Hi, I'd like you to start on a powered walking exoskeleton for the legs. It's for rehab clinics that get people walking again after a stroke or a partial spinal injury. Today two therapists move the patient's legs by hand, and they tire long before he does. With ours the patient balances himself on crutches, and one therapist walks behind and steadies him, pulling up to 250 N on each side. We'd build 100 a year.

One machine has to suit everybody from 1.65 to 1.85 m and up to 90 kg, with hips 340 to 400 mm across, in their own flat shoes. It's for slow indoor walking, a step every 1.5 seconds, and it must swing a leg that does nothing for itself, without the toes dropping. People also sit down and get up in it, with help, so the hip must go from 20 degrees back to 105 forward and the knee from straight to 105. Keep it to 18 kg with its battery. It goes between parallel bars, so no wider than 700 mm at any setting. Clinics charge 43.2 V lithium packs, so it runs on one of those, swapped without tools, for an hour of walking. If the power fails or somebody hits the stop, the legs mustn't give way suddenly; sinking slowly is fine. The therapist's software needs to know how hard the machine pushes on each thigh and calf, and whether heel or toes are loaded. The padding that touches the patient should come off for washing.

We have our own machine shop and assembly room. Around us are firms for castings, forgings, extrusions, sheet metal and welding, plastics and rubber moulding, 3D printing, springs, sewn goods, circuit boards, plating and painting, and the usual catalogue suppliers.

The designer's answer:

**What the legs ask for**

I start with the heaviest, tallest patient: 90 kg and 1.85 m. His leg is about 16% of him, 14.5 kg, with its centre 0.41 m below the hip. I allow 4.5 kg for the machine's leg, centred 0.55 m down. Held straight and 35 degrees forward, that is (14.5 x 0.41 + 4.5 x 0.55) x 9.81 x 0.57 = 47 N m at the hip. Swing fills some 40% of a stride and the moment rises and falls, so the heating value is about 47 x 0.7 x √0.4 = 21 N m. A knee that holds the shank level needs (5.5 kg x 0.28 m + 2.1 kg x 0.39 m) x 9.81 = 23 N m.

For speed, the knee bends 60 degrees and straightens again within one step: 30 x 2π / 1.5 = 126 deg/s at most.

Getting up is harder. Half of his weight, 0.2 m behind the knee, makes 88 N m a leg. I don't size for that, because he has crutches and a helper.

**Where the motors go**

Motors in a backpack, pulling cables, would make light legs. But 70 N m on a 40 mm drum is 3,500 N in the cable, and the knee's cable would also load the hip that it passes. So each hip and knee gets its own pod, outside the leg, and all four use the same drive.

A flat 100 W motor gives 0.32 N m. Placed in line with a 100:1 strain-wave gear, with 30% lost, it lifts 22 N m. That is less than the knee's 23, and the stack is deeper. I put the motor beside the gear and add a toothed belt of 40 to 49 teeth. The ratio becomes 122.5, the drive lifts 0.32 x 122.5 x 0.7 = 27 N m continuously and 70 at its peak, and the joint runs at 172 deg/s unloaded. The gear is rated at 40 N m; its catalogue limit for repeated peaks must cover the 70.

The flexspline's eight M3 screws sit on a 24 mm circle, where 70 N m is 5.8 kN. At 2.2 kN a screw, plain steel faces hold 8 x 2.2 x 0.15 = 2.6 kN and would slip. A diamond-coated shim at a friction of about 0.5 holds 8.8 kN.

One crossed-roller bearing, 60 x 76 x 8, carries the joint. A sideways push of 40 N at the ankle of the longest leg is 38 N m, or 2 x 38 / 0.068 = 1.1 kN on a bearing rated at 8.7. Two small ball bearings carry the input shaft and keep belt pull off the wave generator. A 6 mm steel dog in a slot stops each joint 2 degrees beyond its range.

**An ankle without a motor**

A third pod of 2 kg at each foot would add 11 N m at the hip and 4 kg in all. The toes only need holding up: shoe, foot and plate are some 2.4 kg, 70 mm ahead of the pivot, or 1.7 N m. Two sprung plungers do it. Each spring is pressed 14 mm at 19.6 N/mm, so it pushes with 275 N at 15.5 mm from the pivot, and the foot stays level up to 4.3 N m. The ankle then gives 15 degrees each way. The patient's weight passes through his shoes and the foot plates to the floor, not through the drives.

**Fitting the next patient**

Each link is a tube in a tube. A clamp alone would depend on how hard somebody turns it. So a collet takes out the play, and an index screw with a 4 mm pin drops into one of a row of holes 10 mm apart. If all of his 883 N came on one pin, its shear would be 883 / 12.6 = 70 MPa. The inner tube, 27.9 x 22 in 7075, sees 54 MPa at 70 N m; three times that at an index hole is still well under its yield.

For width, an M8 screw at each side moves a hip pod 50 mm. Its thread is too shallow to run back under load.

**Getting the hip torque into the trunk**

Both hips at their peak make 140 N m. The trunk belts lie 140 mm apart, so the upper one pulls with 1,000 N. The 4 mm 6061 back frame alone, between its windows just above the pelvis beam, would reach 133 N m / 525 mm³ = 253 MPa, over its yield of about 240. Two 7075 ribs, 8 thick and 22 deep at the foot, would carry it alone at about 180 MPa through their lowest screw holes.

The therapist gets a handle at each side, of 18 x 1 stainless tube. With all of 250 N at one end and 67 mm of lever, it sees 78 MPa.

**Feeling the leg, and power**

Each cuff hangs on a hoop, and each hoop on a gauged load cell behind it. The calf cuffs also shift fore and aft by a knob, to suit the calf. Three load buttons lie under each foot, one at the heel and two at the forefoot.

The battery is twelve pairs of cells in series, 6 Ah, behind a hinged door. It is keyed, and a sprung tongue holds it. One 5 mm lead feeds each leg. It loops past the hip with 245 mm free, and another passes the knee with 250; both are clipped at each end. Inside the telescopes the leads are coiled. A coiled lead on the pack is for a hand controller, which is a separate job.

There are no brakes, which would add mass at four joints. When the stop opens, each drive board shorts its motor's windings, and the joint sinks against that drag.

**Making a hundred a year**

Frames, arms and foot plates are milled from 7075, since casting alloys are weaker and 100 to 200 of each a year don't repay a die. Hubs, rings and tubes are turned. The back frame and ribs are laser cut. The white outer covers and the pack shell are moulded in PC-ABS, with 1 degree of draft and 2 to 2.5 mm walls. Motor covers, heel cups and the battery dock are printed in nylon powder, which needs no tool or draft. Belts and the cuffs' cloth are cut and sewn, and the cuff shells are bent hot from ABS sheet. Motors, gears, bearings, toothed belts, buckles and shoe ratchets are bought.

Assembly runs from each output bearing outward: gear, input shaft, motor, belt, board, then arms, feet and tubes. Each lead is plugged in before the cover over it closes, and covers lift off over the leads. The legs then go on the pelvis slides, and the pack and belts go on last.

**Check against the brief**

- 1.65 to 1.85 m: met. Thighs need 404 to 453 mm and get 390 to 490. Knees, in shoes on the foot plate, stand 505 to 562 above the floor, and the machine's go from 478 to 578. The machine's ankle axis, 123 high, lies some 20 above his own.
- Limbs of a 90 kg patient: missed. Inside its pad the thigh cuff is 132 mm across and the calf's 106. His thigh is some 600 round there, or 190 across, and his calf some 125. The hoops are stiff, so shells, pads and hoops must get wider, and their room between the thighs has to be worked out.
- 90 kg, idle leg: met on torque, 47 N m against a 70 peak and 23 against 27 continuous. Motor heat goes into the frames without fans, and is to be tested.
- Hips: met, 324 to 424 between the motor covers.
- Flat shoes: met up to 95 wide at the heel and 80 across the instep.
- A step in 1.5 s: to be tested under load.
- Toes: met, 4.3 N m against 1.7.
- Joint travel: met, hip 30 back to 120 forward, knee 0 to 120. Past about 85 degrees of hip flexion the thigh cuff pushes the lower belt aside.
- Getting up with help: to be tested. A knee gives at most 70 of the 88 N m, and crutches and helper must give the rest.
- Width: met, 594 at the widest setting.
- Mass: missed. I estimate 20.4 kg against 18, even with pockets in the foot plates and windows in the back frame, beam and hoops. Can your clinics live with that? If not, more than the frames, arms and tubes must get lighter, as those weigh some 4.4 kg and carbon fibre would save 2 kg of it at best.
- 43.2 V, swapped without tools: met for a pack of 140 x 76 x 80 with a groove and plug that fit the dock. Are your clinics' packs like that? If not, the dock must be changed to suit them. One hour: to be tested; 259 Wh allows 259 W on average.
- No sudden collapse: to be tested for the stop, after which the joints sink and are never held. Missed for a dead battery, which leaves the drive boards no power to short the motors: each board needs relay contacts that close across the windings when power goes. What current they must carry, and where they fit on a board of 36 x 60, has to be worked out.
- Forces on thigh and calf: fore and aft to be tested, as only two of each cell's four beams carry gauges. Missed for sideways push, which the cells don't report. They need more gauges, on the beams' faces, and an amplifier channel for them; whether the beams bend enough that way has to be worked out.
- Heel or toes loaded: to be tested, as the plate shares the load with its three buttons.
- Steadying: the handle tube is met; the back frame under both handles is to be tested.
- Washing: met for the cuff pads and back cushion, which are held by hook-and-loop tape and peel off. Missed for the belt linings, which are glued and come off only with the whole vest, unscrewed from the back frame. They need the same tape.

The short M4 screws rely on thread locker, so service must renew it.

The model that follows doesn't have the relays, the extra gauges, the wider cuffs or the taped belt linings yet. Nobody may walk in the machine until the relays are in and tested, and clinics shouldn't get it before the gauges, cuffs and linings are in too. Your answer on the mass decides whether the frames can be ordered.

design.py (build123d, millimetres) builds the pieces and their assembly, and ends with product, the parts list, where each made piece names the folder of its shop programs. Its other words: bodies: what moves as one, the first standing still; joins: how the copies of a body hold; joints: a tree, each at 0 in the pose drawn; stops: copies that meet at the end of a range; couples: gears, screws, belts and cables; followers: pushed along until they touch; springs: their two ends; cables: drawn only; order: each copy with the way it comes from, and how far; show: about six seconds of the product at work; limbs: a latch, tab or flap that bends as part of its piece; yearly: how many are made in a year; spec: the ratings, loads, sizes and flows of such a product; drives: what moves each axis; tools: tool points with their payload; balances: it walks, flies, swims or balances. Part 1 of 5:

FILE: design.py
"""Powered lower-limb walking exoskeleton: four belt and strain-wave drives, telescopic links, sprung ankles."""
import math
from collections import defaultdict
from functools import cache

from build123d import *


# The wearer faces -y. Pods, arms and links are drawn for the left leg, with X to the back, Y up and Z outward
# from the inner face of the output arm. The trunk is drawn with X to the left, Y up from the hips and Z to the front.
# An outline is a row of circles (x, y, radius), anticlockwise, joined by tangents; a negative radius is a hollow.

# ---- skeleton
THIGH, SHANK, ANKLE_H = 400, 405, 123
HIP_X, KNEE_X, TUBE_Z = 179, 161, 21  # inner faces of the output arms; a link's tube lies TUBE_Z outside its arm
LEAN, LEFT_SWING, LEFT_BEND = 7, 19.5, 54.5
HIP_RANGE, KNEE_RANGE, ANKLE_RANGE = (-30, 120), (0, 120), (-15, 15)
THIGH_RANGE, SHANK_RANGE, WIDTH_RANGE = (-10, 90), (-50, 50), (-2, 48)
WALL, GAP, DRAFT = 2, 0.4, 1  # covers' wall, their room round a frame, and their draft
PITCH = {2.5: 0.45, 3: 0.5, 4: 0.7, 5: 0.8, 6: 1, 8: 1.25}
CLEAR = {2.5: 2.9, 2.9: 3.2, 3: 3.4, 4: 4.5, 5: 5.5, 6: 6.6, 8: 8.4}
PILOT = 2.3  # for a 2.9 thread-forming screw
DRILL_POINT = 0.3  # of the diameter, at 118 degrees
LEAD_IN, PRESS = 0.5, 0.02  # a hole for a dowel is reamed PRESS under size

# ---- drive, the same at hips and knees
RATIO = 100
FRAME_Z, FRAME_TOP = 23, 31
ROLLER_D, ROLLER_OD, ROLLER_Z, ROLLER_W = 60, 76, 18, 8  # slim crossed roller bearing
ROLLER_TOP = ROLLER_Z + ROLLER_W
RING_D, RING_Z, RING_PCD, RING_SCREWS = 90, 10.5, 83, 12
RING_DOWEL, RING_DOWEL_D, RING_DOWEL_L = (RING_PCD / 2, 0), 3, 8  # lets the ring, with its stop slots, on one way only
SEAL_D, SEAL_OD, SEAL_Z, SEAL_W = 65, 71, 11.5, 3
DOG_R, DOG_D, DOG_L, DOG_SLOT_DEPTH, OVERRUN = 40, 6, 14, 5, 2  # stop dog; it meets OVERRUN degrees beyond a range
HUB_Z, HUB_FLOOR, HUB_BORE, HUB_PCD, HUB_SCREWS = 8, 15, 53, 44, 10
CODE_D, CODE_OD, CODE_Z, CODE_TOP = 57, 65, 27.5, 30  # joint encoder's ring
CAVITY_D, CAVITY_TOP, READER_R, READER, READER_LEAD_R, READER_HOLE = 70, 30.6, 37, (7, 7, 4.4), 41, 6
SPLINE_D, SPLINE_Z, SPLINE_W, SPLINE_PCD, SPLINE_SCREWS = 70, 36.3, 7.5, 62, 12  # size 20 strain wave cup set
CUP_PD, CUP_BOSS, CUP_BORE, CUP_PCD, CUP_SCREWS, CUP_BOSS_TOP = 50.8, 32, 16, 24, 8, 19.5
SPLINE_TOP = SPLINE_Z + SPLINE_W
SHIM, PEEL = 0.2, 0.3  # friction shim under the flexspline; laminated shims, peeled until the screws clamp the roller bearing's rings by 0.03
PILOT_FLOAT = 0.8  # the pilot bearing slides in its seat, against a wave washer
HUB_TOP = HUB_FLOOR - SHIM
WAVE_Z, WAVE_TOP, WAVE_BORE, KEY_W, KEY_L, KEY_Z = 31.6, 43.5, 9, 3, 8, 37.5
CLAMP_TOP, CAP_FLANGE, CAP_BOSS, INPUT_BEARING_Z, INPUT_BEARING_TOP = 22, 47, 46, 44.7, 50.7
RETAINER_D, RETAINER_Z, RETAINER_TOP, RETAINER_PCD, RETAINER_SCREWS = 42, 43.9, 46.4, 33, 3  # keeps the input bearing in its seat against the wave generator's pull
BOSS_D, BOSS_TOP = 76, 39
PULLEY_Z, PULLEY_W, PULLEY_HUB_L, BELT_W, BELT_PITCH, BELT_TEETH = 52, 12, 7, 9, 3, 105  # HTD 3M
MOTOR_TEETH, INPUT_TEETH, CENTRES, PITCH_LINE = 40, 49, 90.65, 0.38
BELT_Z = PULLEY_Z + PULLEY_W / 2
MOTOR_D, MOTOR_L, MOTOR_Z, MOTOR_PCD, MOTOR_SHAFT, MOTOR_PILOT = 68, 32, 36, 36, 8, 16
DECK_TOP, TENSION = 40, 1  # the motor slides TENSION each way in its slots
POST_D, POST_TOP, BOARD_T = 7, 43, 1.6
DRIVE_BOARD, DRIVE_HOLES = (36, 60), (25, 52)
DRIVE_PLUGS = dict(bus=(0, 18.5), phases=(0, -1.5), halls=(-13.5, -13), reader=(13.5, -13), amplifier=(0, -24.5))
DRIVE_PEGS = [(-2.35, 24.3), (2.35, 24.3), (0, -5.8)]
MOUTHS = dict(bus=10.5, phases=-9, amplifier=-4.5)  # the right-angle sockets: how far along Y their mouths lie from their pins
BOARD_LEADS = {  # to a socket on the belt's side of the board or across it: bends from the board's middle, and the way in
    ("phases", "near"): [((-15, 16, 11), (0.6, -1, 0.2)), ((-12, -13, 12), (0, -1, 0)), ((-6, -20, 7.5), (1, 0, -0.7)), (0, 1, 0)],
    ("halls", "near"): [((-16, 13, 5), (0.5, -1, 0)), ((-14, -6, 7), (0, -1, 0)), (0, -1, -1.2)],
    ("halls", "far"): [((-14, 13, 5), (1, -0.7, 0)), ((12, -5, 7.5), (0.4, -1, 0)), (0.1, -1, -1.2)],
    ("reader", "near"): [((-27, -20, 2), (1, 0.5, 0.2)), ((-18, -15, 5), (1, 0.5, 0)), (1, 0.5, -1.2)],
    ("reader", "far"): [((-24, -22, 2), (1, 0.1, 0.1)), ((-3, -23, 4), (1, 0, 0.1)), ((9, -18, 7), (1, 1, 0)), (1, 1, -1.6)]}
MOTOR_COVER_Z, WELL_D, WELL_FLOOR = -15, 6.4, 19

# ---- pods
HIP = dict(
    outline=[(0, 0, 52), (88, -14, -34), (102, 37, 17), (101, 126, 18), (95, 28, 115)], top=70, bevel=(14, 12),
    inner=[(60, 78, 51), (97, 42, 22), (100, 121, 19)], inner_edge=9,
    motor=52.6, reader=45, ring=-90 - sum(HIP_RANGE) / 2, board=(97, 72), lead=62, vents=[(-19, 46)],
    bosses=[(-12, 54), (52, 17), (75, 127)], wells=[(70, 35), (105, 122), (45, 115)],
    pockets=[[(-9, 67, 3), (9, 50, 3), (8, 88, 3)]],
    leads=[((101, 144), 90, 1), ((92, 20), -85, 1)])
KNEE = dict(
    outline=[(-2, -6, 50), (7, 125, 37), (-19, 101, 61), (-49, 28, 31)], top=67, bevel=(22, 14),
    inner=[(0, 0, -48), (15, 87, 30), (7, 125, 37), (-19, 101, 61), (-58, 42, 22)], inner_edge=3,
    motor=113, reader=120, ring=90 + sum(KNEE_RANGE) / 2, board=(23, 74), lead=20,
    bosses=[(-53, 9), (-52, 134), (35, 120)], wells=[(-36, 146), (33, 136), (-66, 117)],
    pockets=[[(11, 59, 3), (37, 59, 3), (37, 88, 3), (11, 88, 3)], [(-59, 21, 3), (-47, 21, 3), (-43, 37, 3), (-63, 46, 3)]],
    leads=[((-77, 15), 205, -1)])
# A lead leaves through a notch in a cover's rim: (where, the way it goes, the side of its clip's screw). The cover lifts off over it.
CABLE_D, LEAD_NOTCH_W, GROMMET_D, WASHER_T = 5, 6, 12, 0.8
SQUEEZE = 0.7  # a grommet is this much larger than its hole
LEAD_H, CLIP_INSET, CLIP_ARM, CLIP_GRIP = 3.7, 11, 10, 2.6  # 5 mm P-clip
HIP_LOOP, KNEE_LOOP, WIDTH_LOOP = 245, 250, 160  # lead that each joint's full travel takes up, with bends of three diameters; the loops stand wider for it

# ---- output arm, cuff mount and small cover
OUTER_D, OUTER_BORE, INNER_D, INNER_BORE = 36, 28, 27.9, 22  # a link's two tubes
ARM_HEAD, ARM_HALF, ARM_END, ARM_HEAD_T, ARM_T = 41, 33, -146, 10, 14
RECESS_D, RECESS, CENTRE_D, CENTRE_DEPTH, ARM_SCREW_SEAT = 58, 1.5, 28, 5, 5.5
RAIL_X, RAIL_H, RAIL_YS, FRONT_HOLE_D = 27, 9, (-139, -47), 6  # two rails on the inner face carry the leg's sideways moment past the cuff's window
CUFF_Y, WINDOW, ROD_SPAN, ROD_Z, ROD_D, ROD_L = -91, (48, 44), 22, 4, 5, 60
LEDGE_Z, LEDGE_X, LEDGE_END, TUBE_WAY_END = 9.5, 13, -104, -64  # ledges over the carriage, either side of the inner tube's way
CARRIAGE, CARRIAGE_Z, CARRIAGE_FLOOR, CARRIAGE_RIB, CUFF_SHIFT = (34, 34, 12), -3, 4.2, 4.5, 4
CELL, CELL_MIDDLE, CELL_BEAM, CELL_SCREWS, CELL_ENDS = (38, 64, 7), 23, (5, 7), (19, 10), (16, 51)  # load cell
CELL_ROOT_R, CELL_RELIEF, CELL_SEAT, CELL_SPAN, GAUGE = 3, 0.5, 19, 42, (9, 5, 0.3)  # it seats on CELL_SEAT of its middle, and is free of the hoop over CELL_SPAN
HOOP_Z = CARRIAGE_Z - CELL[2]
SMALL_OUTLINE = [(-15, -139, 17), (15, -139, 17), (5, -90, 27), (-5, -90, 27)]
SMALL_TOP, SMALL_BEVEL, SMALL_BOSS_X, SMALL_NOTCH_Y = 49, (10, 8), 24, -79
ARM_CLIP_X, CLIP_SPACER = 19.5, 3  # the lead is clipped to a ledge, in line with the tube's axis
AMP_BOARD, AMP_HOLES, AMP_Y, AMP_PILLAR, AMP_PLUG_Y, BRIDGE_PLUGS = (46, 26), 40, -98, (6, 25), 8, (28, 19)  # it stands on the arm, and is plugged in with the cover off
SOCKET_L, SOCKET_SCREW_SPAN, SLIT = 28, 15, 1.6
TUBE_DOWEL_D, TUBE_DOWEL_L, TUBE_DOWEL_AT, TUBE_DOWEL_IN = 4, 6, 10, 2.5  # clocks a tube in its socket, TUBE_DOWEL_AT from its end
ARM_SOCKET = dict(bore=34, belly=40, screws=24.5, under=TUBE_Z - ARM_T, over=8, y=-128.5)
KNEE_TUBE_Z = HIP_X + TUBE_Z - KNEE_X
KNEE_SOCKET = dict(bore=INNER_D, belly=34, screws=21.5, under=KNEE_TUBE_Z - FRAME_TOP, over=9, y=137)

# ---- telescopes, drawn down from the top of the raised ring
THIGH_RING_Y, SHANK_RING_Y, COLLAR_D, COLLAR_L, COLLAR_STEP, NECK_L, MOUTH = -160, -208, 42, 23, (41, 15), 6, 45
THIGH_INNER_L, SHANK_INNER_L = 199, 205  # at full length 58 of each lies between its top and the collet's lower end
NUT_THREAD, NUT_PITCH, NUT_D, NUT_TIP_D, NUT_L = 40, 1.5, 47, 39, 38
CONE, COLLET_D, COLLET_TIP_D, COLLET_BORE = 10, 34.4, 29.8, INNER_D + 0.06  # a cone at each end, in the tube and in the nut; it leaves room for the tube's anodising
MOUTH_D = 33.6
KEY_Y, KEYWAY_W, KEYWAY_DEPTH, KEYWAY_START, STROKE, LEAD_NOTCH = 16, 4.2, 2, 8, 100, (6, 11)
KEY_ANGLE, INDEX_ANGLE, INDEX_PITCH = 45, -45, 10  # behind the link: a key screw in its keyway, and an index screw in a row of holes
INDEX_SEAT, INDEX_SPOT_D, INDEX_WASHER = 19.5, 11, (6.1, 9.9, 1.6)  # the index screw's head is drawn down on a spring washer in a spot face
INDEX_L, INDEX_HEAD, INDEX_PIN, INDEX_KEY = 10, (10, 6), (4, 3.2), (4, 2.8)  # its pin passes the inner tube's wall; between two holes the head stands off
GUIDE_L, RELIEF_D = 45, 28.6  # the outer tube's bore is relieved more than GUIDE_L above the ring
COLLET_END = COLLAR_L + NECK_L + NUT_L - 1

# ---- ankle and foot; the sole is drawn with X outward from the shank tube, Y to the back and Z up
BULLET_D, BULLET_TOP, BULLET_STEP, BULLET_NECK, BULLET_COLLAR, LAP_Z, LAP_Y = 46, 68, 48, 42, 38, -3.5, 24
TUBE_STOP, TUBE_SHOULDER_D, LEAD_ROOM = 34, 25, (30, 32)  # under the tube the sole's lead swings in a chamber: its diameter and its top
TUBE_PIN_Y = TUBE_STOP + TUBE_DOWEL_AT
UPRIGHT_W, UPRIGHT_Z, UPRIGHT_T, FLARE_Z, FLARE_H, FLARE_R, FLARE_EDGE = 44, -26, 22, 11, 15, 10, 6
UPRIGHT_BEVEL, BEVEL_YS = 1.5, (-84, 12)  # along both edges of the outer face
UPRIGHT_FACE = UPRIGHT_Z + UPRIGHT_T
PIVOT_D, PIVOT_COLLAR, PIVOT_Z, PIVOT_END, PIVOT_GROOVE_D, PIVOT_GROOVE_Z, BUSH_OD, BUSH_L = 14, 18, -24, 18.5, 10, 14.1, 16, 15
STOP_R, STOP_W, STOP_HALF, STOP_H, STOP_ANGLES = 16.5, 7.4, 16, 8, (90, 270)  # two lugs meet their pockets together, so the pivot takes no force from them
STUD_X, STUD_D, STUD_L, STUD_Z = 15.5, 6, 28, -19  # dowels that push the plungers
SPRING_X, SPRING_Z, SPRING_BORE, SPRING_PLUG = 12.5, -15.5, 14.5, (16, 1.5, 12)  # the plug's thread, pitch and length
SPRING_D, SPRING_WIRE, SPRING_COILS, SPRING_FREE, SPRING_L = 14, 2.6, 16, 78, 64  # 275 N fitted: the foot stays level up to 4.3 N m
PLUNGER_D, PLUNGER_SHOULDER = 9, -23
OIL_HOLE_Y, DUCT_Z, DUCT_D, DUCT_DEPTH = -20, -9.5, 25, 6  # the sole's lead goes round the pivot and down the upright
DUCT_STEPS = [(8, -40), (6, -11)]  # drills, and how far up each goes
SOLE_LEAD_D, SOLE_SOCKET = 2.5, (7, 12, 3)  # the foot plate unplugs: the socket's diameter and length, and how deep it sits
TREAD_T, SOLE_T = 2, 8
SOLE_TOP = TREAD_T + SOLE_T
UPRIGHT_L = ANKLE_H - SOLE_TOP
UPRIGHT_SCREWS = [(3, -13), (3, 13), (-19, 0)]
FOOT_X, HEEL_Y, HEEL_R = -82, 17, 56
SOLE_OUTLINE = [(FOOT_X, HEEL_Y, HEEL_R), (FOOT_X, -120, 60), (FOOT_X, -160, 46), (FOOT_X, -120, 60)]
SOLE_SLOTS, SLOT_W = [((-108, -60), (-102, -122)), ((-62, -54), (-65, -122))], 16
TOE_GROOVES = [[(-110, -149), (-89, -149), (-92, -181)], [(-79, -149), (-59, -149), (-64, -181)]]
SOLE_HOLES, SOLE_NOTCH, HEEL_PAD_D = [(-128, 14), (-128, -8)], (56, -47), 68
TAB_BLENDS = (20, 5.5)  # in front of the upright's tab, where the ankle's stop bends the plate, and behind it
HEEL_GROOVE, HEEL_GROOVE_DEPTH = (45, 6, 25, 58), 1.2  # radius, width and angles about the heel
SENSORS, SENSOR_D, SENSOR_T, SENSOR_SEAT = [(FOOT_X, HEEL_Y), (-120, -140), (-44, -140)], 20, 3, 2.7  # they press into the tread
SOLE_SKIN, SOLE_POCKETS = 2.8, [((32, 26), (-100, 43)), ((32, 24), (-64, 42)), ((24, 38), (-108, 7)), ((36, 28), (-114, -30)), ((14, 80), (-84, -86)),
                                ((16, 50), (-126, -100)), ((12, 48), (-32, -100)), ((24, 22), (-110, -166)), ((14, 30), (-78, -170)), ((14, 22), (-49, -166)), ((44, 12), (FOOT_X, -193))]  # under the tread
HEEL_WALL, HEEL_H, HEEL_ARC, HEEL_SCREWS = 6, 38, (48, 150), (56, 100, 142)
INSTEP_Y, INSTEP_W, INSTEP_T, INSTEP_PIVOT, LUG = -62, 44, 3, 13, (6, 20)
INSTEP_PATH = [14, (20, 18), 24, (35, 144), 24]
TONGUE_W, TONGUE_WRAP = 14, 70
LADDER_W, LADDER_T, LADDER_L, RATCHET_BASE = 18, 2.5, 74, 5

# ---- cuffs and belts; angles count from the outer side toward the back
WEB_T, COVER_T, SHELL_T, PAD_T, BORDER = 1.5, 1, 2, 8, 10  # the linings' mesh and the stitching are left smooth
SEAM, CUFF_SEAMS, WING_SEAMS = (1, 8), (-45, 45, 135), (45, 105)  # short cross seams in the rims
THIGH_CUFF = dict(r=77, h=146, drop=4, span=(-98, 184), corner=34, straps=30)
CALF_CUFF = dict(r=64, h=170, drop=-5, span=(-94, 184), corner=42, straps=46)
HOOP_SPAN, HOOP_CORNER, HOOP_T, HOOP_FLAT, HOOP_SEAT = (-27, 90), 6, 5, 1.2, 3.8  # it ends behind the limb, so that the shell can open
HOOP_WINDOW = ((38, 72), 24, 10)  # where the moment has fallen off: span, height and corner
HOOP_RIVET, HOOP_RIVET_ANGLES, HOOP_RIVET_ZS = (5, 9, 1.5, 7.5), (-19, 81), (-21, 0, 21)  # shank, head, head's height and rolled end; a row at each end holds the shell
STRAP_RIVET, STRAP_RIVET_IN, RIVET_PLAY, RIVET_SAG = (4, 7, 1.2, 6), 9, 0.2, 0.15  # each strap is riveted to the shell, this far from its end; a head bridges the shell's hollow
CUFF_WEB, TRUNK_WEB, BUCKLE_H, BAR_R, WEB_GAP = 25, 30, 8, 1.6, 0.1
DOUBLED, UNDER_STRAP = 2 * WEB_T + WEB_GAP, COVER_T + SHELL_T + RIVET_SAG + WASHER_T  # webbing sewn back on itself; what a strap's rivet grips beneath it
CUFF_JAM, TRUNK_JAM = (7, -2), (7, 1.5)  # from a plug's bar to its jam bar, which pinches the strap's tail under load
BUCKLE_AT, KEEPER_AT, SHORT_STRAP, LONG_STRAP = -80, 152, (-29, -30), (96, 116)  # where a cuff's straps begin and end
PAD_FRONT, FRAME_FRONT, FRAME_BACK = -119, -131, -135
PAD_OUTLINE = [(97, 65, 25), (118, 170, 30), (121, 357, 20), (0, -110, 500), (-121, 357, 20), (-118, 170, 30), (-97, 65, 25), (0, -38, -110)]
BINDING_W, BINDING_FROM = 10, 150
WING_PATH, WING_T, LINING_T, WING_H, WING_TIP, BELT_YS = [72, (38, 98), 170], 2, 8, 122, 55, (128, 268)
ANCHOR_X, ANCHOR_YS, ANCHOR_WASHER = 44, (-30, 30), (20, 1.5)  # screws that hold the belts and the pad to the back frame, behind all the foam
ANCHOR_WEB, ANCHOR_R, ANCHOR_FLOOR = 25, 1.5, 21  # webbing, sewn across the back of a belt, dips through the pad to two of them
CUSHION_TAB, CUSHION_PLAY = 94, 0.5  # the mesh cushion reaches this far out between the belts
TRUNK_BUCKLE, TRUNK_STRAP_LAP, SEWN_RETURN = (-52, 104), 55, 32
TRUNK_TAIL, TRUNK_KEEPER = (145, 125), 40  # the spare webbing lies folded on the left wing: a belt goes from 700 to 1100 round

# ---- backpack and pelvis
PACK_OUTLINE = [(126, 106, 26), (190, 185, -60), (88, 336, 42), (-88, 336, 42), (-190, 185, -60), (-126, 106, 26)]
PACK_BACK, PACK_WALL, PACK_BEVEL = -236, 2.5, (34, 22)
LUG_X, LUG_YS, LUG_INSET = 60, (196, 238), 10  # lugs that hold the shell to the back frame
DOOR, DOOR_Y, DOOR_R, DOOR_T, DOOR_WELL, DOOR_SCOOP = (160, 154), 238, 24, 3, 13, 18  # the well's top wall slopes, and lets a finger behind the door
HINGE_Y, HINGE_Z, HINGE_R, KNUCKLE, CHEEK_T, MAGNET_AT, CATCH, DOOR_OPEN = 155, -240.5, 4, (25, 37), 3.6, (0, 294), (34, 16, 3), 188
BATTERY, BATTERY_Y, BATTERY_Z, GRIP_X, DOCK_LEAD_IN = (140, 76, 80), 208, -140, -48, 1.5
LATCH_Y, LATCH_W, LATCH_ROOT, LATCH_HOOK, LATCH_OPEN = 196, 18, -198, 1.7, 7  # the dock's tongue that holds the battery on its contacts
HATCH, HATCH_AT = (26, 94), (-184, 270)
STOP_AT, POWER_AT, COIL_AT, COIL_END, VENT_AT = (-26, -186), (40, -182), (-88, -174), (-48, -156), (86, -168)
HANDLE_D, HANDLE_WALL, HANDLE_R, HANDLE_X, HANDLE_Z, HANDLE_YS, HANDLE_DROPS, HANDLE_ENDS = 18, 1, 30, 182, -146, (184, 364), (28, 15), (107, 107)
GUSSET, GUSSET_T = [(-67.5, 9), (-52.5, 9), (-47, 30)], 2  # under a handle's upper end, measured from that end
HANDLE_BLOCK, HANDLE_SCREWS, HANDLE_PIN_HOLE = (40, 24, 26), (8, 26), 5.2  # a tube's end goes right through its block, and the block's screws, this far from that end, go through both
BEAM_Y, SLIDE_Z, SLIDE, BEAM_HALF, BEAM_WALL, LID_T, PLAY = 85, -157, (44, 26), 135, 9, 3, 0.1
SLIDE_IN, SLIDE_OUT, NUT_X, NUT_BLOCK, SLIDE_SCREWS = 32, HIP_X + FRAME_Z, 118, (20, 20), (16, 32)
BEAM_BACK = SLIDE_Z - SLIDE[1] / 2 - PLAY
BEAM_WINDOW, BEAM_WAISTS, WAIST_DEPTH = (196, 36), [(0, 66), (-55, 18), (55, 18)], 4  # the rails are thinned between their screws: middle and length
BEAM_SCREW_XS, LID_SCREW_XS = (-110, -40, 40, 110), (-127, -70, 70, 127)
RIB_X, RIB_T, RIB_TOP, RIB_DEPTHS, RIB_FOOT, RIB_SCREW_YS, RIB_THREAD = 77, 8, 308, (22, 13), (8, 33), (132, 188, 244, 300), 9  # ribs that carry the hips' torque up to the belts' highest anchors
T_HANDLE, T_HANDLE_X, T_PIN_D, T_SPAN = (14, 50, 12), 217, 11, 74
T_BOSS_Z = HIP_X + FRAME_TOP + PLAY - T_HANDLE_X
POWER_BOARD, POWER_HOLES, POWER_BOARD_AT, STANDOFF_L = (130, 70), (122, 62), (6, 289), 10  # it lies between the ribs
POWER_PLUGS = dict(battery=(-20, 27), left=(56, 14), right=(-56, 14), power=(20, -29), stop=(-25, -29), computer=(-58, -14), resistor=(44, -28))
COMPUTER, COMPUTER_HOLES, COMPUTER_AT, PILLAR_L = (56, 66), (48, 58), (-92, 286), 40  # its ports lie behind the hatch
RESISTOR, RESISTOR_AT, RESISTOR_SCREWS = (50, 29, 16), (0, 350), [(-19.85, -10.7), (19.85, 10.7)]  # takes the motors' braking energy
TILT_AT, DOCK_SCREWS, DOCK_SEAT = (0, 140), (110, 50), FRAME_BACK - 2


# ======================================================================== sketch and feature helpers

def polar(r, angle, at=(0, 0)):
    return at[0] + r * math.cos(math.radians(angle)), at[1] + r * math.sin(math.radians(angle))


def bolt_circle(pcd, count, first=0.0, at=(0, 0)):
    return [polar(pcd / 2, first + 360 * k / count, at) for k in range(count)]


def corners(size, at=(0, 0)):
    return [(at[0] + i * size[0] / 2, at[1] + j * size[1] / 2) for i, j in ((-1, -1), (1, -1), (1, 1), (-1, 1))]


def outline(circles, inset=0.0):
    """The face round a row of circles, inset evenly."""
    normals = [math.degrees(math.atan2(b[1] - a[1], b[0] - a[0]) - math.acos((a[2] - b[2]) / math.dist(a[:2], b[:2])))
               for a, b in zip(circles, circles[1:] + circles[:1])]
    edges = []
    for k, (x, y, r) in enumerate(circles):
        come, go, following = normals[k - 1], normals[k], circles[(k + 1) % len(circles)]
        sweep = (go - come) % 360 if r > 0 else -((come - go) % 360)
        edges.append(Edge.make_three_point_arc(*(polar(r - inset, come + sweep * f, (x, y)) for f in (0, 0.5, 1))))
        edges.append(Edge.make_line(polar(r - inset, go, (x, y)), polar(following[2] - inset, go, following)))
    return Face(Wire(edges))


def disc(d, at=(0, 0)):
    return Face(Wire.make_circle(d / 2)).moved(Pos(*at))


def rect(size, at=(0, 0), r=0.0):
    if r:
        return outline([(*p, r) for p in corners((size[0] - 2 * r, size[1] - 2 * r), at)])
    return Face(Wire.make_polygon(corners(size, at)))


def grown(size, by):
    return size[0] + by, size[1] + by


def slot(a, b, width):
    return outline([(*a, width / 2), (*b, width / 2)])


def arc_slot(r, width, a0, a1):
    mid, half = (a0 + a1) / 2, width / 2
    return Face(Wire([Edge.make_three_point_arc(polar(r + half, a0), polar(r + half, mid), polar(r + half, a1)),
                      Edge.make_three_point_arc(polar(r + half, a1), polar(half, a1 + 90, polar(r, a1)), polar(r - half, a1)),
                      Edge.make_three_point_arc(polar(r - half, a1), polar(r - half, mid), polar(r - half, a0)),
                      Edge.make_three_point_arc(polar(r - half, a0), polar(half, a0 - 90, polar(r, a0)), polar(r + half, a0))]))


def pad(faces, z0, z1, on=Plane.XY, mode=Mode.ADD):
    """Extrudes sketch faces between two levels of a plane."""
    faces = faces if isinstance(faces, list) else [faces]
    return extrude([f.moved(on.location * Pos(0, 0, z0)) for f in faces], amount=z1 - z0, dir=on.z_dir, mode=mode)


def pocket(faces, z0, z1, on=Plane.XY):
    pad(faces, z0, z1, on, Mode.SUBTRACT)


def holes(points, d, z0, z1, on=Plane.XY):
    pocket([disc(d, p) for p in points], z0, z1, on)


def tapped(points, m, face, depth, on=Plane.XY):
    """Blind threads from the level face, depth along the plane's normal, with the core hole two pitches deeper."""
    holes(points, m, face, face + depth, on)
    holes(points, m - PITCH[m], face, face + depth + math.copysign(2 * PITCH[m], depth), on)


def funnel(points, d, face, depth, on=Plane.XY):
    """A 90 degree countersink or lead-in, d across at the level face."""
    cone = Solid.revolve(Face(Wire.make_polygon([(0, 0, face), (d / 2, 0, face), (d / 2 - abs(depth), 0, face + depth), (0, 0, face + depth)])), 360, Axis.Z)
    add([cone.moved(on.location * Pos(*p)) for p in points], mode=Mode.SUBTRACT)


def countersunk(points, m, face, depth, on=Plane.XY):
    """For ISO 10642 screws."""
    holes(points, CLEAR[m], face, face + depth, on)
    funnel(points, 2.24 * m, face, math.copysign((2.24 * m - CLEAR[m]) / 2, depth), on)


def chamfered(profile):
    """A turned section of (diameter, z) points; a third number chamfers that corner."""
    points = []
    for k, p in enumerate(profile):
        if len(p) == 2:
            points.append(p)
            continue
        for q in (profile[k - 1], profile[(k + 1) % len(profile)]):
            f = p[2] / math.hypot((q[0] - p[0]) / 2, q[1] - p[1])
            points.append((p[0] + (q[0] - p[0]) * f, p[1] + (q[1] - p[1]) * f))
    return points


def turn(profile, mode=Mode.ADD, axis=Axis.Z, at=Location()):
    points = [(d / 2, 0, z) if axis == Axis.Z else (d / 2, z, 0) for d, z in chamfered(profile)]
    revolve(Face(Wire.make_polygon(points)).moved(at), axis.located(at), mode=mode)


def turned(profile):
    with BuildPart() as piece:
        turn(profile)
    return piece.part


def sleeve(bore, od, z0, z1):
    return [(bore, z0), (od, z0), (od, z1), (bore, z1)]


def tapered(faces, z0, z1, draft=DRAFT, mode=Mode.ADD):
    """Extrudes sketch faces from z0 to z1, narrowing as they go."""
    faces = faces if isinstance(faces, list) else [faces]
    up = (0, 0, math.copysign(1, z1 - z0))
    return extrude([(f if f.normal_at().dot(Vector(up)) > 0 else -f).moved(Pos(0, 0, z0)) for f in faces], amount=abs(z1 - z0), taper=draft, mode=mode)


def crowned(circles, inset, rim, top, bevel, blend=0.0):
    """The body of a cover: an outline raised with draft from rim to top, with a bevel (high, wide) round its crown."""
    with BuildPart() as body:
        tapered(outline(circles, inset), rim, top)
        crown = body.faces().sort_by(Axis.Z)[-1 if top > rim else 0]
        chamfer(crown.edges(), length=bevel[1], length2=bevel[0], reference=crown)
        if blend:
            levels = body.edges().filter_by(lambda e: e.bounding_box().size.Z < 1e-3 and abs(e.center().Z - rim) > 1e-3)
            fillet(levels, blend)
    return body.part


def hollowed(circles, wall, rim, top, bevel, blend):
    """The room inside such a body."""
    slope = math.atan2(*bevel)
    high, wide = (v - wall * (math.tan(math.pi / 4 - slope / 2) + math.tan(slope / 2)) * f for v, f in zip(bevel, (math.sin(slope), math.cos(slope))))
    return crowned(circles, wall, rim, top - math.copysign(wall, top - rim), (high, wide), blend - wall)


def screw_bosses(points, z0, z1, d=5.6):
    """Takes the bosses' places out of a cover's room."""
    add([Solid.make_cone(d / 2, d / 2 + (z1 - z0) * math.tan(math.radians(0.6)), z1 - z0).moved(Pos(*p, z0)) for p in points], mode=Mode.SUBTRACT)


def cored(points, z0, z1):
    """Moulded holes for thread-forming screws."""
    tapered([disc(PILOT + 0.2, p) for p in points], z0, z1, 0.6, Mode.SUBTRACT)


def notch(on, width, middle, rim, z0, z1):
    """A round-ended notch from a cover's rim, with draft on its flanks. The plane's X is the cover's Z."""
    pocket(outline([(rim - width, 0, width / 2 + (middle - rim + width) * math.sin(math.radians(3))), (middle, 0, width / 2)]), z0, z1, on)


def handed(piece):
    """The right-hand twin of a left-hand piece."""
    with BuildPart() as twin:
        add(mirror(piece, about=Plane.YZ, mode=Mode.PRIVATE))
    return twin.part


def stations(path, t):
    """Where each part of a band begins. A band starts along X with its thickness toward Y; a part is a length or (inside radius, angle to the left)."""
    spots = [Location()]
    for part in path:
        if isinstance(part, tuple):
            centre = part[0] + t if part[1] > 0 else -part[0]
            spots.append(spots[-1] * Pos(0, centre) * Rot(0, 0, part[1]) * Pos(0, -centre))
        else:
            spots.append(spots[-1] * Pos(part, 0))
    return spots


def band(path, t, width):
    """Extrudes a bent strip, width along Z."""
    sides = []
    for y in (0, t):
        for part, spot in zip(path, stations(path, t)):
            at = lambda piece: (spot * stations([piece], t)[1] * Pos(0, y)).position
            start = (spot * Pos(0, y)).position
            sides.append(Edge.make_three_point_arc(start, at((part[0], part[1] / 2)), at(part)) if isinstance(part, tuple) else Edge.make_line(start, at(part)))
    ends = [Edge.make_line(spot.position, (spot * Pos(0, t)).position) for spot in (Location(), stations(path, t)[-1])]
    pad(Face(Wire(sides + ends)), -width / 2, width / 2)


def round_end(piece, spot, t, width, r):
    """Rounds the two corners of a band's end."""
    tips = [(spot * Pos(0, t / 2, z)).position for z in (-width / 2, width / 2)]
    fillet([min(piece.edges(), key=lambda e: (e.center() - p).length) for p in tips], r)


ALONG_X = Plane((0, 0, 0), x_dir=(0, 1, 0), z_dir=(1, 0, 0))  # sketch (y, z), level x
ALONG_Y = Plane((0, 0, 0), x_dir=(0, 0, 1), z_dir=(0, 1, 0))  # sketch (z, x), level y


# ======================================================================== drive

HUB_PROFILE = [(CUP_BORE, HUB_Z), (ROLLER_D - 0.02, HUB_Z, LEAD_IN), (ROLLER_D - 0.02, ROLLER_Z - 1), (ROLLER_D + 0.01, ROLLER_Z), (ROLLER_D + 0.01, ROLLER_TOP), (CODE_OD, ROLLER_TOP), (CODE_OD, CODE_Z),
               (CODE_D - 0.04, CODE_Z), (CODE_D - 0.04, CODE_TOP, 0.3), (HUB_BORE, CODE_TOP, 0.3), (HUB_BORE, HUB_TOP), (CUP_BORE, HUB_TOP, LEAD_IN)]
RING_PROFILE = [(SEAL_OD, RING_Z, LEAD_IN), (RING_D, RING_Z, 0.8), (RING_D, FRAME_Z, 0.3), (ROLLER_OD, FRAME_Z, LEAD_IN), (ROLLER_OD, ROLLER_Z - PEEL), (SEAL_OD, ROLLER_Z - PEEL)]
SEAL_RING_PROFILE = [(ROLLER_D + 0.05, ARM_HEAD_T, 0.3), (SEAL_D, ARM_HEAD_T, LEAD_IN), (SEAL_D, ROLLER_Z - PEEL, 0.3), (ROLLER_D + 0.05, ROLLER_Z - PEEL, 0.3)]
PILOT_Z = CLAMP_TOP - 5
CLAMP_PROFILE = [(9, HUB_FLOOR - 4), (CUP_BORE - 0.03, HUB_FLOOR - 4, LEAD_IN), (CUP_BORE - 0.03, CUP_BOSS_TOP), (CUP_BOSS - 1, CUP_BOSS_TOP), (CUP_BOSS - 1, CLAMP_TOP, 0.3),
                 (11.01, CLAMP_TOP, 0.3), (11.01, PILOT_Z - PILOT_FLOAT), (9, PILOT_Z - PILOT_FLOAT)]  # seat for a 685 bearing
CAP_TOP, CAP_LIP = PULLEY_Z - 0.5, 21  # the lips of cap and retainer touch the bearing's outer ring only
CAP_PROFILE = [(SPLINE_D + 0.02, SPLINE_TOP - 2.5, 0.3), (BOSS_D - 2, SPLINE_TOP - 2.5, 0.3), (BOSS_D - 2, CAP_FLANGE, LEAD_IN), (CAP_BOSS, CAP_FLANGE), (CAP_BOSS, CAP_TOP, LEAD_IN),
               (CAP_LIP, CAP_TOP), (CAP_LIP, INPUT_BEARING_TOP), (23.99, INPUT_BEARING_TOP), (23.99, RETAINER_TOP, 0.3), (RETAINER_D + 0.2, RETAINER_TOP), (RETAINER_D + 0.2, INPUT_BEARING_Z, 0.3),
               (HUB_BORE, INPUT_BEARING_Z), (HUB_BORE, SPLINE_TOP), (SPLINE_D + 0.02, SPLINE_TOP)]  # seat for a 6901 bearing
RETAINER_PROFILE = [(CAP_LIP, RETAINER_Z), (RETAINER_D, RETAINER_Z), (RETAINER_D, RETAINER_TOP, 0.3), (24.2, RETAINER_TOP, 0.3), (24.2, INPUT_BEARING_Z), (CAP_LIP, INPUT_BEARING_Z)]
RETAINER_HOLES = bolt_circle(RETAINER_PCD, RETAINER_SCREWS)
CLIP_D, CLIP_T, PULLEY_BORE = 7, 0.9, 10  # DIN 6799 groove
PILOT_SEAT = 5.007  # m5 in the 685 bearing
SHAFT_PROFILE = [(0, PILOT_Z), (PILOT_SEAT, PILOT_Z, 0.3), (PILOT_SEAT, CLAMP_TOP), (6.6, CLAMP_TOP), (WAVE_BORE - 0.02, CLAMP_TOP + 2), (WAVE_BORE - 0.02, WAVE_Z - CLIP_T - 0.05),
                 (CLIP_D, WAVE_Z - CLIP_T - 0.05), (CLIP_D, WAVE_Z), (WAVE_BORE - 0.02, WAVE_Z), (WAVE_BORE - 0.02, INPUT_BEARING_Z), (12.01, INPUT_BEARING_Z, 0.3), (12.01, INPUT_BEARING_TOP),
                 (14.5, INPUT_BEARING_TOP), (14.5, PULLEY_Z), (PULLEY_BORE - 0.02, PULLEY_Z), (PULLEY_BORE - 0.02, PULLEY_Z + PULLEY_W, LEAD_IN), (0, PULLEY_Z + PULLEY_W)]
FLAT, KEY_DEPTH = 0.5, 1.8


def make_output_hub():
    with BuildPart() as hub:
        turn(HUB_PROFILE)
        holes(bolt_circle(CUP_PCD, CUP_SCREWS), 3, HUB_Z, HUB_FLOOR)
        holes(bolt_circle(HUB_PCD, HUB_SCREWS), 4, HUB_Z, HUB_FLOOR)
    return hub.part


def make_bearing_ring():
    """Holds the crossed roller bearing and the seal. The stop dog runs in the long slot at a hip, in the short one at a knee."""
    hip, knee = ((high - low) / 2 + OVERRUN for low, high in (HIP_RANGE, KNEE_RANGE))
    slack = math.degrees(0.2 / DOG_R)
    with BuildPart() as ring:
        turn(RING_PROFILE)
        pocket([arc_slot(DOG_R, DOG_D + 0.4, mid - half + slack, mid + half - slack) for mid, half in ((0, hip), (180, knee))], RING_Z, RING_Z + DOG_SLOT_DEPTH)
        tapped(bolt_circle(RING_PCD, RING_SCREWS, 15), 3, FRAME_Z, -5)
        holes([RING_DOWEL], RING_DOWEL_D - PRESS, FRAME_Z - RING_DOWEL_L / 2 - 1, FRAME_Z)
    return ring.part


def make_seal_ring():
    return turned(SEAL_RING_PROFILE)


def make_spline_clamp():
    with BuildPart() as clamp:
        turn(CLAMP_PROFILE)
        holes(bolt_circle(CUP_PCD, CUP_SCREWS), CLEAR[3], CUP_BOSS_TOP, CLAMP_TOP)
    return clamp.part


def make_input_cap():
    with BuildPart() as cap:
        turn(CAP_PROFILE)
        holes(bolt_circle(SPLINE_PCD, SPLINE_SCREWS), CLEAR[3], SPLINE_TOP, CAP_FLANGE)
        holes(RETAINER_HOLES, 3, RETAINER_TOP, CAP_TOP)
    return cap.part


def make_bearing_retainer():
    with BuildPart() as retainer:
        turn(RETAINER_PROFILE)
        countersunk(RETAINER_HOLES, 3, RETAINER_Z, RETAINER_TOP - RETAINER_Z)
    return retainer.part


def make_input_shaft():
    with BuildPart() as shaft:
        turn(SHAFT_PROFILE)
        pocket(slot((0, KEY_Z - (KEY_L - KEY_W) / 2), (0, KEY_Z + (KEY_L - KEY_W) / 2), KEY_W), WAVE_BORE / 2 - KEY_DEPTH, WAVE_BORE, ALONG_X)  # DIN 6885 keyway
        pocket(rect((PULLEY_BORE, 7), (0, BELT_Z)), PULLEY_BORE / 2 - FLAT, PULLEY_BORE, ALONG_X)  # flat for the pulley's set screw
    return shaft.part


def motor_at(pod):
    return polar(CENTRES, pod["motor"])


def ring_holes(pod):
    return bolt_circle(RING_PCD, RING_SCREWS, pod["ring"] + 15)


def motor_holes(pod, shift=0.0):
    return bolt_circle(MOTOR_PCD, 3, pod["motor"] + 60, polar(CENTRES + shift, pod["motor"]))


def socket_holes(socket):
    return corners((2 * socket["screws"], SOCKET_SCREW_SPAN), (0, socket["y"]))


def inside(at, way, _side):
    return polar(-CLIP_INSET, way, at)


def clip_screw(at, way, side):
    return polar(CLIP_ARM, way + 90 * side, inside(at, way, side))


def lead_notch(at, way, rim, middle, up):
    notch(Plane((*at, 0), x_dir=(0, 0, up), z_dir=(*polar(1, way), 0)), LEAD_NOTCH_W, up * middle, up * rim, -4, 2)


def reader_lead(pod):
    return polar(READER_LEAD_R, pod["reader"])


def motor_lead(pod):
    return polar((MOTOR_D - GROMMET_D + 1) / 2, pod["lead"], motor_at(pod))


TAIL_HOLES = corners(SLIDE_SCREWS, (-SLIDE_Z, BEAM_Y))
SLIDE_DOWELS, DOWEL_D, DOWEL_L, DOWEL_IN = (-SLIDE_SCREWS[1] / 2, SLIDE_SCREWS[1] / 2), 5, 16, 9  # they carry the hip's torque


@cache
def pod_frame(joint):
    """The plate of a pod, with the seats of the reducer, a dome for the motor and posts for the drive's board."""
    pod = HIP if joint == "hip" else KNEE
    near, far = (polar(CENTRES + k * TENSION, pod["motor"]) for k in (-1, 1))
    posts = corners(DRIVE_HOLES, pod["board"])
    with BuildPart() as frame:
        pad(outline(pod["outline"], WALL + GAP), FRAME_Z, FRAME_TOP)
        if joint == "hip":  # tail for the pelvis slide
            pad(rect((70, SLIDE[0]), (-SLIDE_Z + SLIDE[1] / 2 - 35, BEAM_Y), 3), FRAME_Z, FRAME_TOP)
            fillet(frame.edges().filter_by(Axis.Z).filter_by(lambda e: abs(abs(e.center().Y - BEAM_Y) - SLIDE[0] / 2) < 0.01 and e.center().X < 130), 3.2)
        pocket([outline(p) for p in pod["pockets"]], FRAME_Z + 3, FRAME_TOP)
        pad(disc(BOSS_D), FRAME_TOP, BOSS_TOP)
        pad(slot(polar(BOSS_D / 2, pod["reader"]), polar(CENTRES - MOTOR_D / 2, pod["reader"]), 13), FRAME_TOP, BOSS_TOP)  # web over the reader's pocket
        pad(slot(near, far, MOTOR_D + 8), FRAME_TOP, DECK_TOP)
        webs = [slot(p, near, POST_D) for p in posts if math.dist(p, near) < MOTOR_D / 2 + 16]
        if webs:
            pad(webs, FRAME_TOP, DECK_TOP)
        pad([disc(POST_D, p) for p in posts + pod["bosses"]], FRAME_TOP, POST_TOP)
        turn([(0, FRAME_Z), (ROLLER_OD + 0.6, FRAME_Z), (ROLLER_OD, FRAME_Z + 0.3), (ROLLER_OD, ROLLER_TOP), (CAVITY_D, ROLLER_TOP), (CAVITY_D, CAVITY_TOP), (HUB_BORE, CAVITY_TOP),
              (HUB_BORE, SPLINE_Z), (SPLINE_D + 0.02, SPLINE_Z), (SPLINE_D + 0.02, BOSS_TOP - LEAD_IN), (SPLINE_D + 0.02 + 2 * LEAD_IN, BOSS_TOP), (0, BOSS_TOP)], Mode.SUBTRACT)
        pocket(slot(near, far, MOTOR_D + 2), FRAME_Z, MOTOR_Z)
        pocket([slot(near, far, MOTOR_PILOT + 0.2)] + [slot(a, b, CLEAR[4]) for a, b in zip(motor_holes(pod, -TENSION), motor_holes(pod, TENSION))], MOTOR_Z, DECK_TOP)
        pocket(slot(polar(CAVITY_D / 2 - 3, pod["reader"]), polar(RING_D / 2 - 5, pod["reader"]), READER[1] + 2), FRAME_Z, CAVITY_TOP)  # closed by the bearing ring
        holes([reader_lead(pod)], READER_HOLE, CAVITY_TOP, BOSS_TOP)  # this hole and the motor's pass their leads' plugs
        holes([clip_screw(*lead) for lead in pod["leads"]], 4, FRAME_Z, FRAME_TOP)
        holes([motor_lead(pod)], GROMMET_D, MOTOR_Z, DECK_TOP)
        holes(ring_holes(pod), CLEAR[3], FRAME_Z, FRAME_TOP)
        holes([polar(RING_DOWEL[0], pod["ring"])], RING_DOWEL_D + 0.03, FRAME_Z, FRAME_TOP)
        holes(bolt_circle(SPLINE_PCD, SPLINE_SCREWS), 3, CAVITY_TOP, SPLINE_Z)
        tapped(posts, 3, POST_TOP, -7.5)
        holes(pod["wells"], 3, FRAME_Z, FRAME_TOP)
        holes(pod["bosses"], CLEAR[2.9], FRAME_Z, POST_TOP)
        holes(pod["bosses"], 6, FRAME_Z, FRAME_Z + 3)
        if joint == "hip":
            holes(pod["vents"], CLEAR[3], FRAME_Z, FRAME_TOP)
            holes(TAIL_HOLES, CLEAR[5], FRAME_Z, FRAME_TOP)
            holes([(-SLIDE_Z, BEAM_Y)], CLEAR[8], FRAME_Z, FRAME_TOP)
            holes([(-SLIDE_Z, BEAM_Y + y) for y in SLIDE_DOWELS], DOWEL_D + 0.03, FRAME_Z, FRAME_TOP)
        else:  # notch for the tube socket
            pocket(rect((KNEE_SOCKET["belly"] + 0.2, 60), (0, KNEE_SOCKET["y"] - SOCKET_L / 2 + 27), 3), FRAME_Z, FRAME_TOP)
            holes(socket_holes(KNEE_SOCKET), 4, FRAME_Z, FRAME_TOP)
    return frame.part


def cover_skin(joint):
    pod = HIP if joint == "hip" else KNEE
    return crowned(pod["outline"], 0, FRAME_Z, pod["top"], pod["bevel"], 5)

@cache
def outer_cover(joint):
    pod = HIP if joint == "hip" else KNEE
    high, wide = pod["bevel"]
    with BuildPart() as room:
        add(hollowed(pod["outline"], WALL, FRAME_Z, pod["top"], pod["bevel"], 5))
        screw_bosses(pod["bosses"], POST_TOP, pod["top"])
    with BuildPart() as cover:
        add(cover_skin(joint))
        add(room.part, mode=Mode.SUBTRACT)
        for boss in pod["bosses"]:  # cored up to the bevel
            inside = outline(pod["outline"]).outer_wire().distance_to((*boss, 0))
            cored([boss], POST_TOP, round(pod["top"] - WALL - max(0.0, wide + 3 - inside) * high / wide))
        if joint == "hip":
            tapered(rect((20, SLIDE[0] + 7), (120, BEAM_Y)), FRAME_Z, FRAME_TOP + GAP, 3, Mode.SUBTRACT)
        else:
            notch(ALONG_Y, INNER_D + 1.2, KNEE_TUBE_Z, FRAME_Z, 145, 170)
        for at, way, _ in pod["leads"]:
            lead_notch(at, way, FRAME_Z, FRAME_TOP + LEAD_H, 1)
    return cover.part


@cache
def motor_cover(joint):
    pod = HIP if joint == "hip" else KNEE
    with BuildPart() as room:
        pad(outline(pod["inner"], WALL), MOTOR_COVER_Z + WALL, FRAME_Z + 1)
        fillet(room.faces().sort_by(Axis.Z)[0].edges(), pod["inner_edge"] - WALL)
        holes(pod["wells"], WELL_D + 3, MOTOR_COVER_Z, FRAME_Z + 1)
    with BuildPart() as cover:
        pad(outline(pod["inner"]), MOTOR_COVER_Z, FRAME_Z)
        fillet(cover.faces().sort_by(Axis.Z)[0].edges(), pod["inner_edge"])
        add(room.part, mode=Mode.SUBTRACT)
        holes(pod["wells"], WELL_D, MOTOR_COVER_Z, WELL_FLOOR)
        holes(pod["wells"], CLEAR[3], WELL_FLOOR, FRAME_Z)
    return cover.part


def make_left_hip_frame(): return pod_frame("hip")
def make_right_hip_frame(): return handed(pod_frame("hip"))
def make_left_knee_frame(): return pod_frame("knee")
def make_right_knee_frame(): return handed(pod_frame("knee"))
def make_left_hip_cover(): return outer_cover("hip")
def make_right_hip_cover(): return handed(outer_cover("hip"))
def make_left_knee_cover(): return outer_cover("knee")
def make_right_knee_cover(): return handed(outer_cover("knee"))
def make_left_hip_motor_cover(): return motor_cover("hip")
def make_right_hip_motor_cover(): return handed(motor_cover("hip"))
def make_left_knee_motor_cover(): return motor_cover("knee")
def make_right_knee_motor_cover(): return handed(motor_cover("knee"))


def bare_board(size, points, pegs=()):
    with BuildPart() as board:
        pad(rect(size, r=2), 0, BOARD_T)
        pocket([disc(3.2, p) for p in points] + [disc(3, p) for p in pegs], 0, BOARD_T)
    return board.part


def make_drive_board(): return bare_board(DRIVE_BOARD, corners(DRIVE_HOLES), DRIVE_PEGS)
def make_amplifier_board(): return bare_board(AMP_BOARD, [(-AMP_HOLES / 2, 0), (AMP_HOLES / 2, 0)])
def make_power_board(): return bare_board(POWER_BOARD, corners(POWER_HOLES))


# ======================================================================== links

ROD_YS = (CUFF_Y + ROD_SPAN / 2, CUFF_Y - ROD_SPAN / 2)
SMALL_BOSSES, SMALL_BOSS_Z = [(k * SMALL_BOSS_X, ARM_SOCKET["y"]) for k in (-1, 1)], TUBE_Z + ARM_SOCKET["over"]  # they stand on the socket's wings, between its screws
AMP_PILLARS, AMP_Z = [(k * AMP_HOLES / 2, AMP_Y) for k in (-1, 1)], ARM_T + AMP_PILLAR[1]
ARM_CLIP_HOLES = [(k * ARM_CLIP_X, SMALL_NOTCH_Y - CLIP_ARM) for k in (-1, 1)]
ARM_LEAD_Z = ARM_T + CLIP_SPACER + LEAD_H


@cache
def output_arm():
    shape = outline([(0, 0, ARM_HEAD), (-ARM_HALF - 200, -85, -200), (10 - ARM_HALF, ARM_END + 10, 10), (ARM_HALF - 10, ARM_END + 10, 10), (ARM_HALF + 200, -85, -200)])
    rails = [shape & rect((ARM_HALF, RAIL_YS[1] - RAIL_YS[0]), (k * (RAIL_X + ARM_HALF / 2), sum(RAIL_YS) / 2), 5) for k in (-1, 1)]
    window_end = CUFF_Y - WINDOW[1] / 2
    with BuildPart() as arm:
        pad(shape, 0, ARM_T)
        pad([rail.face() for rail in rails], -RAIL_H, 0)
        holes([(0, 0)], RING_D + 2, ARM_HEAD_T, ARM_T)
        holes([(0, 0)], ROLLER_D + 0.02, HUB_Z, ARM_HEAD_T)
        funnel([(0, 0)], ROLLER_D + 0.62, ARM_HEAD_T, -0.3)
        holes([(0, 0)], RECESS_D, 0, RECESS)
        holes([(0, 0)], CENTRE_D, RECESS, CENTRE_DEPTH)
        holes(bolt_circle(HUB_PCD, HUB_SCREWS), 7.5, RECESS, ARM_SCREW_SEAT)
        holes(bolt_circle(HUB_PCD, HUB_SCREWS), CLEAR[4], ARM_SCREW_SEAT, HUB_Z)
        holes([(0, -DOG_R)], DOG_D - PRESS, 0, ARM_HEAD_T)
        pocket(rect(WINDOW, (0, CUFF_Y), 3.2), 0, LEDGE_Z)
        pocket([rect((WINDOW[0], LEDGE_END - window_end), (0, (LEDGE_END + window_end) / 2), 3.2), rect((ARM_SOCKET["belly"] + 0.2, 60), (0, window_end - 26))], 0, ARM_T)
        pocket(rect((2 * LEDGE_X, 60), (0, TUBE_WAY_END - 30), 3.2), TUBE_Z - INNER_D / 2 - 1, ARM_T)
        holes(socket_holes(ARM_SOCKET), 4, 0, ARM_T)
        holes(SMALL_BOSSES, CLEAR[2.9], 0, ARM_T)
        holes(ARM_CLIP_HOLES, 4, LEDGE_Z, ARM_T)
        countersunk(AMP_PILLARS, 3, LEDGE_Z, ARM_T - LEDGE_Z)
        holes([(y, ROD_Z) for y in ROD_YS], ROD_D - PRESS, -ARM_HEAD, ARM_HEAD, ALONG_X)
        holes([(CUFF_Y, ROD_Z)], 4.2, 0, ARM_HEAD, ALONG_X)  # the cuff's trim screw comes from behind
    return arm.part


def make_left_output_arm():
    with BuildPart() as arm:
        add(output_arm())
        holes([(CUFF_Y, ROD_Z)], FRONT_HOLE_D, -ARM_HEAD, 0, ALONG_X)
    return arm.part


def make_right_output_arm(): return handed(output_arm())


def make_load_cell():
    """Held in its middle. Four short beams along Y, two a side, carry the end blocks and bend with the limb's fore-aft force"""
    with BuildPart() as cell:
        pad(rect(CELL[:2], r=3), HOOP_Z, CARRIAGE_Z)
        pocket([rect((CELL[0] - 2 * CELL_BEAM[0], CELL_BEAM[1]), (0, k * (CELL_MIDDLE + CELL_BEAM[1]) / 2), CELL_ROOT_R) for k in (-1, 1)], HOOP_Z, CARRIAGE_Z)
        pocket([rect(CELL[:2], (0, k * (CELL_SEAT + CELL[1]) / 2)) for k in (-1, 1)], CARRIAGE_Z - CELL_RELIEF, CARRIAGE_Z)
        pocket(rect((CELL[0], CELL_SPAN)), HOOP_Z, HOOP_Z + CELL_RELIEF)
        holes(HOOP_HOLES, 4, HOOP_Z, CARRIAGE_Z)
        countersunk(corners(CELL_SCREWS), 4, HOOP_Z + CELL_RELIEF, CELL[2])
    return cell.part


def make_cuff_carriage():
    """A channel whose two ribs ride on the rods; the inner tube passes between them."""
    width, top = CARRIAGE[0], CARRIAGE_Z + CARRIAGE[2]
    with BuildPart() as block:
        pad(rect(CARRIAGE[:2], r=1), CARRIAGE_Z, top)
        pocket(rect((width - 2 * CARRIAGE_RIB, 2 * CARRIAGE[1])), CARRIAGE_Z + CARRIAGE_FLOOR, top)
        holes(corners(CELL_SCREWS), 4, CARRIAGE_Z, top)
        holes([(y - CUFF_Y, ROD_Z) for y in ROD_YS], ROD_D + 0.1, -width, width, ALONG_X)
        holes([(0, ROD_Z)], 4, -width, width, ALONG_X)
    return block.part


def tube_socket(socket, dowel_y):
    """A slit clamp, bored along Y. The screws of the slit wing draw it shut."""
    bore, belly, under, over, half = socket["bore"], socket["belly"], socket["under"], socket["over"], socket["screws"] + 4.5
    with BuildPart() as clamp:
        pad([rect((belly, belly), r=belly / 2 - 10), rect((under + over, 2 * half), ((over - under) / 2, 0))], -SOCKET_L / 2, SOCKET_L / 2, ALONG_Y)
        holes([(0, 0)], bore + 0.02, -SOCKET_L / 2, SOCKET_L / 2, ALONG_Y)
        for end in (-1, 1):
            funnel([(0, 0)], bore + 0.02 + 2 * LEAD_IN, end * SOCKET_L / 2, -end * LEAD_IN, ALONG_Y)
        pocket(rect((half, SOCKET_L), (half / 2 + 1, 0)), -SLIT / 2, SLIT / 2)
        holes(corners((2 * socket["screws"], SOCKET_SCREW_SPAN)), CLEAR[4], -under, over)
        holes([(0, dowel_y)], TUBE_DOWEL_D - PRESS, 0, belly)
    return clamp.part


def make_arm_socket():
    with BuildPart() as clamp:
        add(tube_socket(ARM_SOCKET, SOCKET_L / 2 - TUBE_DOWEL_AT))
        holes([(x, 0) for x, _ in SMALL_BOSSES], CLEAR[2.9], -ARM_SOCKET["under"], ARM_SOCKET["over"])
    return clamp.part


def make_knee_socket(): return tube_socket(KNEE_SOCKET, TUBE_DOWEL_AT - SOCKET_L / 2)


def cone_z(d):
    """Where the cone in the outer tube's mouth has this diameter."""
    return -MOUTH + (MOUTH_D - d) / 2 / math.tan(math.radians(CONE))


def tube_top(ring_y):
    return ARM_SOCKET["y"] + SOCKET_L / 2 - ring_y


def outer_tube_profile(ring_y):
    top, seat, neck = tube_top(ring_y), ARM_SOCKET["bore"], -COLLAR_L - NECK_L
    entry = [(RELIEF_D, top, LEAD_IN), (RELIEF_D, GUIDE_L + 1), (OUTER_BORE, GUIDE_L)] if top > 2 * GUIDE_L else [(OUTER_BORE, top, LEAD_IN)]
    return entry + [(OUTER_BORE, cone_z(OUTER_BORE)), (MOUTH_D, -MOUTH), (NUT_THREAD, -MOUTH, 1), (NUT_THREAD, neck), (NUT_THREAD - 2, neck), (NUT_THREAD - 2, -COLLAR_L),
                    (COLLAR_STEP[0], -COLLAR_L, LEAD_IN), (COLLAR_STEP[0], -COLLAR_STEP[1] - 0.5), (COLLAR_D, -COLLAR_STEP[1]),
                    (COLLAR_D, 0, 0.8), (OUTER_D, 0), (OUTER_D, top - SOCKET_L), (seat, top - SOCKET_L), (seat, top, LEAD_IN)]


def radial(angle):
    """A plane through a tube's axis that faces this way: sketch (across, z)."""
    return Plane(Rot(0, 0, angle) * ALONG_X.location)


def outer_tube(ring_y):
    with BuildPart() as tube:
        turn(outer_tube_profile(ring_y))
        for angle in (KEY_ANGLE, INDEX_ANGLE):
            holes([(0, -KEY_Y)], 6, 0, COLLAR_D, radial(angle))
        holes([(0, -KEY_Y)], INDEX_SPOT_D, INDEX_SEAT, COLLAR_D, radial(INDEX_ANGLE))
        holes([(0, tube_top(ring_y) - TUBE_DOWEL_AT)], TUBE_DOWEL_D + 0.03, -COLLAR_D, COLLAR_D, radial(90))
    return tube.part


def make_thigh_tube(): return outer_tube(THIGH_RING_Y)
def make_shank_tube(): return outer_tube(SHANK_RING_Y)


def nut_cone_z(d):
    """Where the cone in the lock nut has this diameter."""
    return -COLLET_END + (d - COLLET_TIP_D) / 2 / math.tan(math.radians(CONE))


COLLET_PROFILE = [(COLLET_BORE, cone_z(COLLET_TIP_D), 0.3), (COLLET_BORE, -COLLET_END, 0.3), (COLLET_TIP_D, -COLLET_END), (COLLET_D, nut_cone_z(COLLET_D)), (COLLET_D, cone_z(COLLET_D)),
                  (COLLET_TIP_D, cone_z(COLLET_TIP_D))]
NUT_TOP = -COLLAR_L - NECK_L
NUT_RELIEF, NUT_BORE, NUT_MOUTH = (-MOUTH - 1, -MOUTH - 4), COLLET_D + 0.6, COLLET_TIP_D - 2 * (NUT_L - NUT_TOP - COLLET_END) * math.tan(math.radians(CONE))
NUT_PROFILE = [(NUT_THREAD, NUT_TOP), (NUT_THREAD, NUT_RELIEF[0]), (NUT_THREAD + 0.4, NUT_RELIEF[0]), (NUT_THREAD + 0.4, NUT_RELIEF[1]), (NUT_BORE, NUT_RELIEF[1]), (NUT_BORE, nut_cone_z(NUT_BORE)),
               (NUT_MOUTH, NUT_TOP - NUT_L), (NUT_TIP_D, NUT_TOP - NUT_L, 0.8), (NUT_D, NUT_TOP - 15), (NUT_D, NUT_TOP, 0.8)]
INDEX_ZS = range(-KEYWAY_START, -KEYWAY_START - STROKE - 1, -INDEX_PITCH)
INDEX_NECK, INDEX_THREAD_END, INDEX_SOCKET_FLOOR = (4.6, 1.5), INDEX_PIN[1] - INDEX_L, INDEX_HEAD[1] - INDEX_KEY[1] - 1
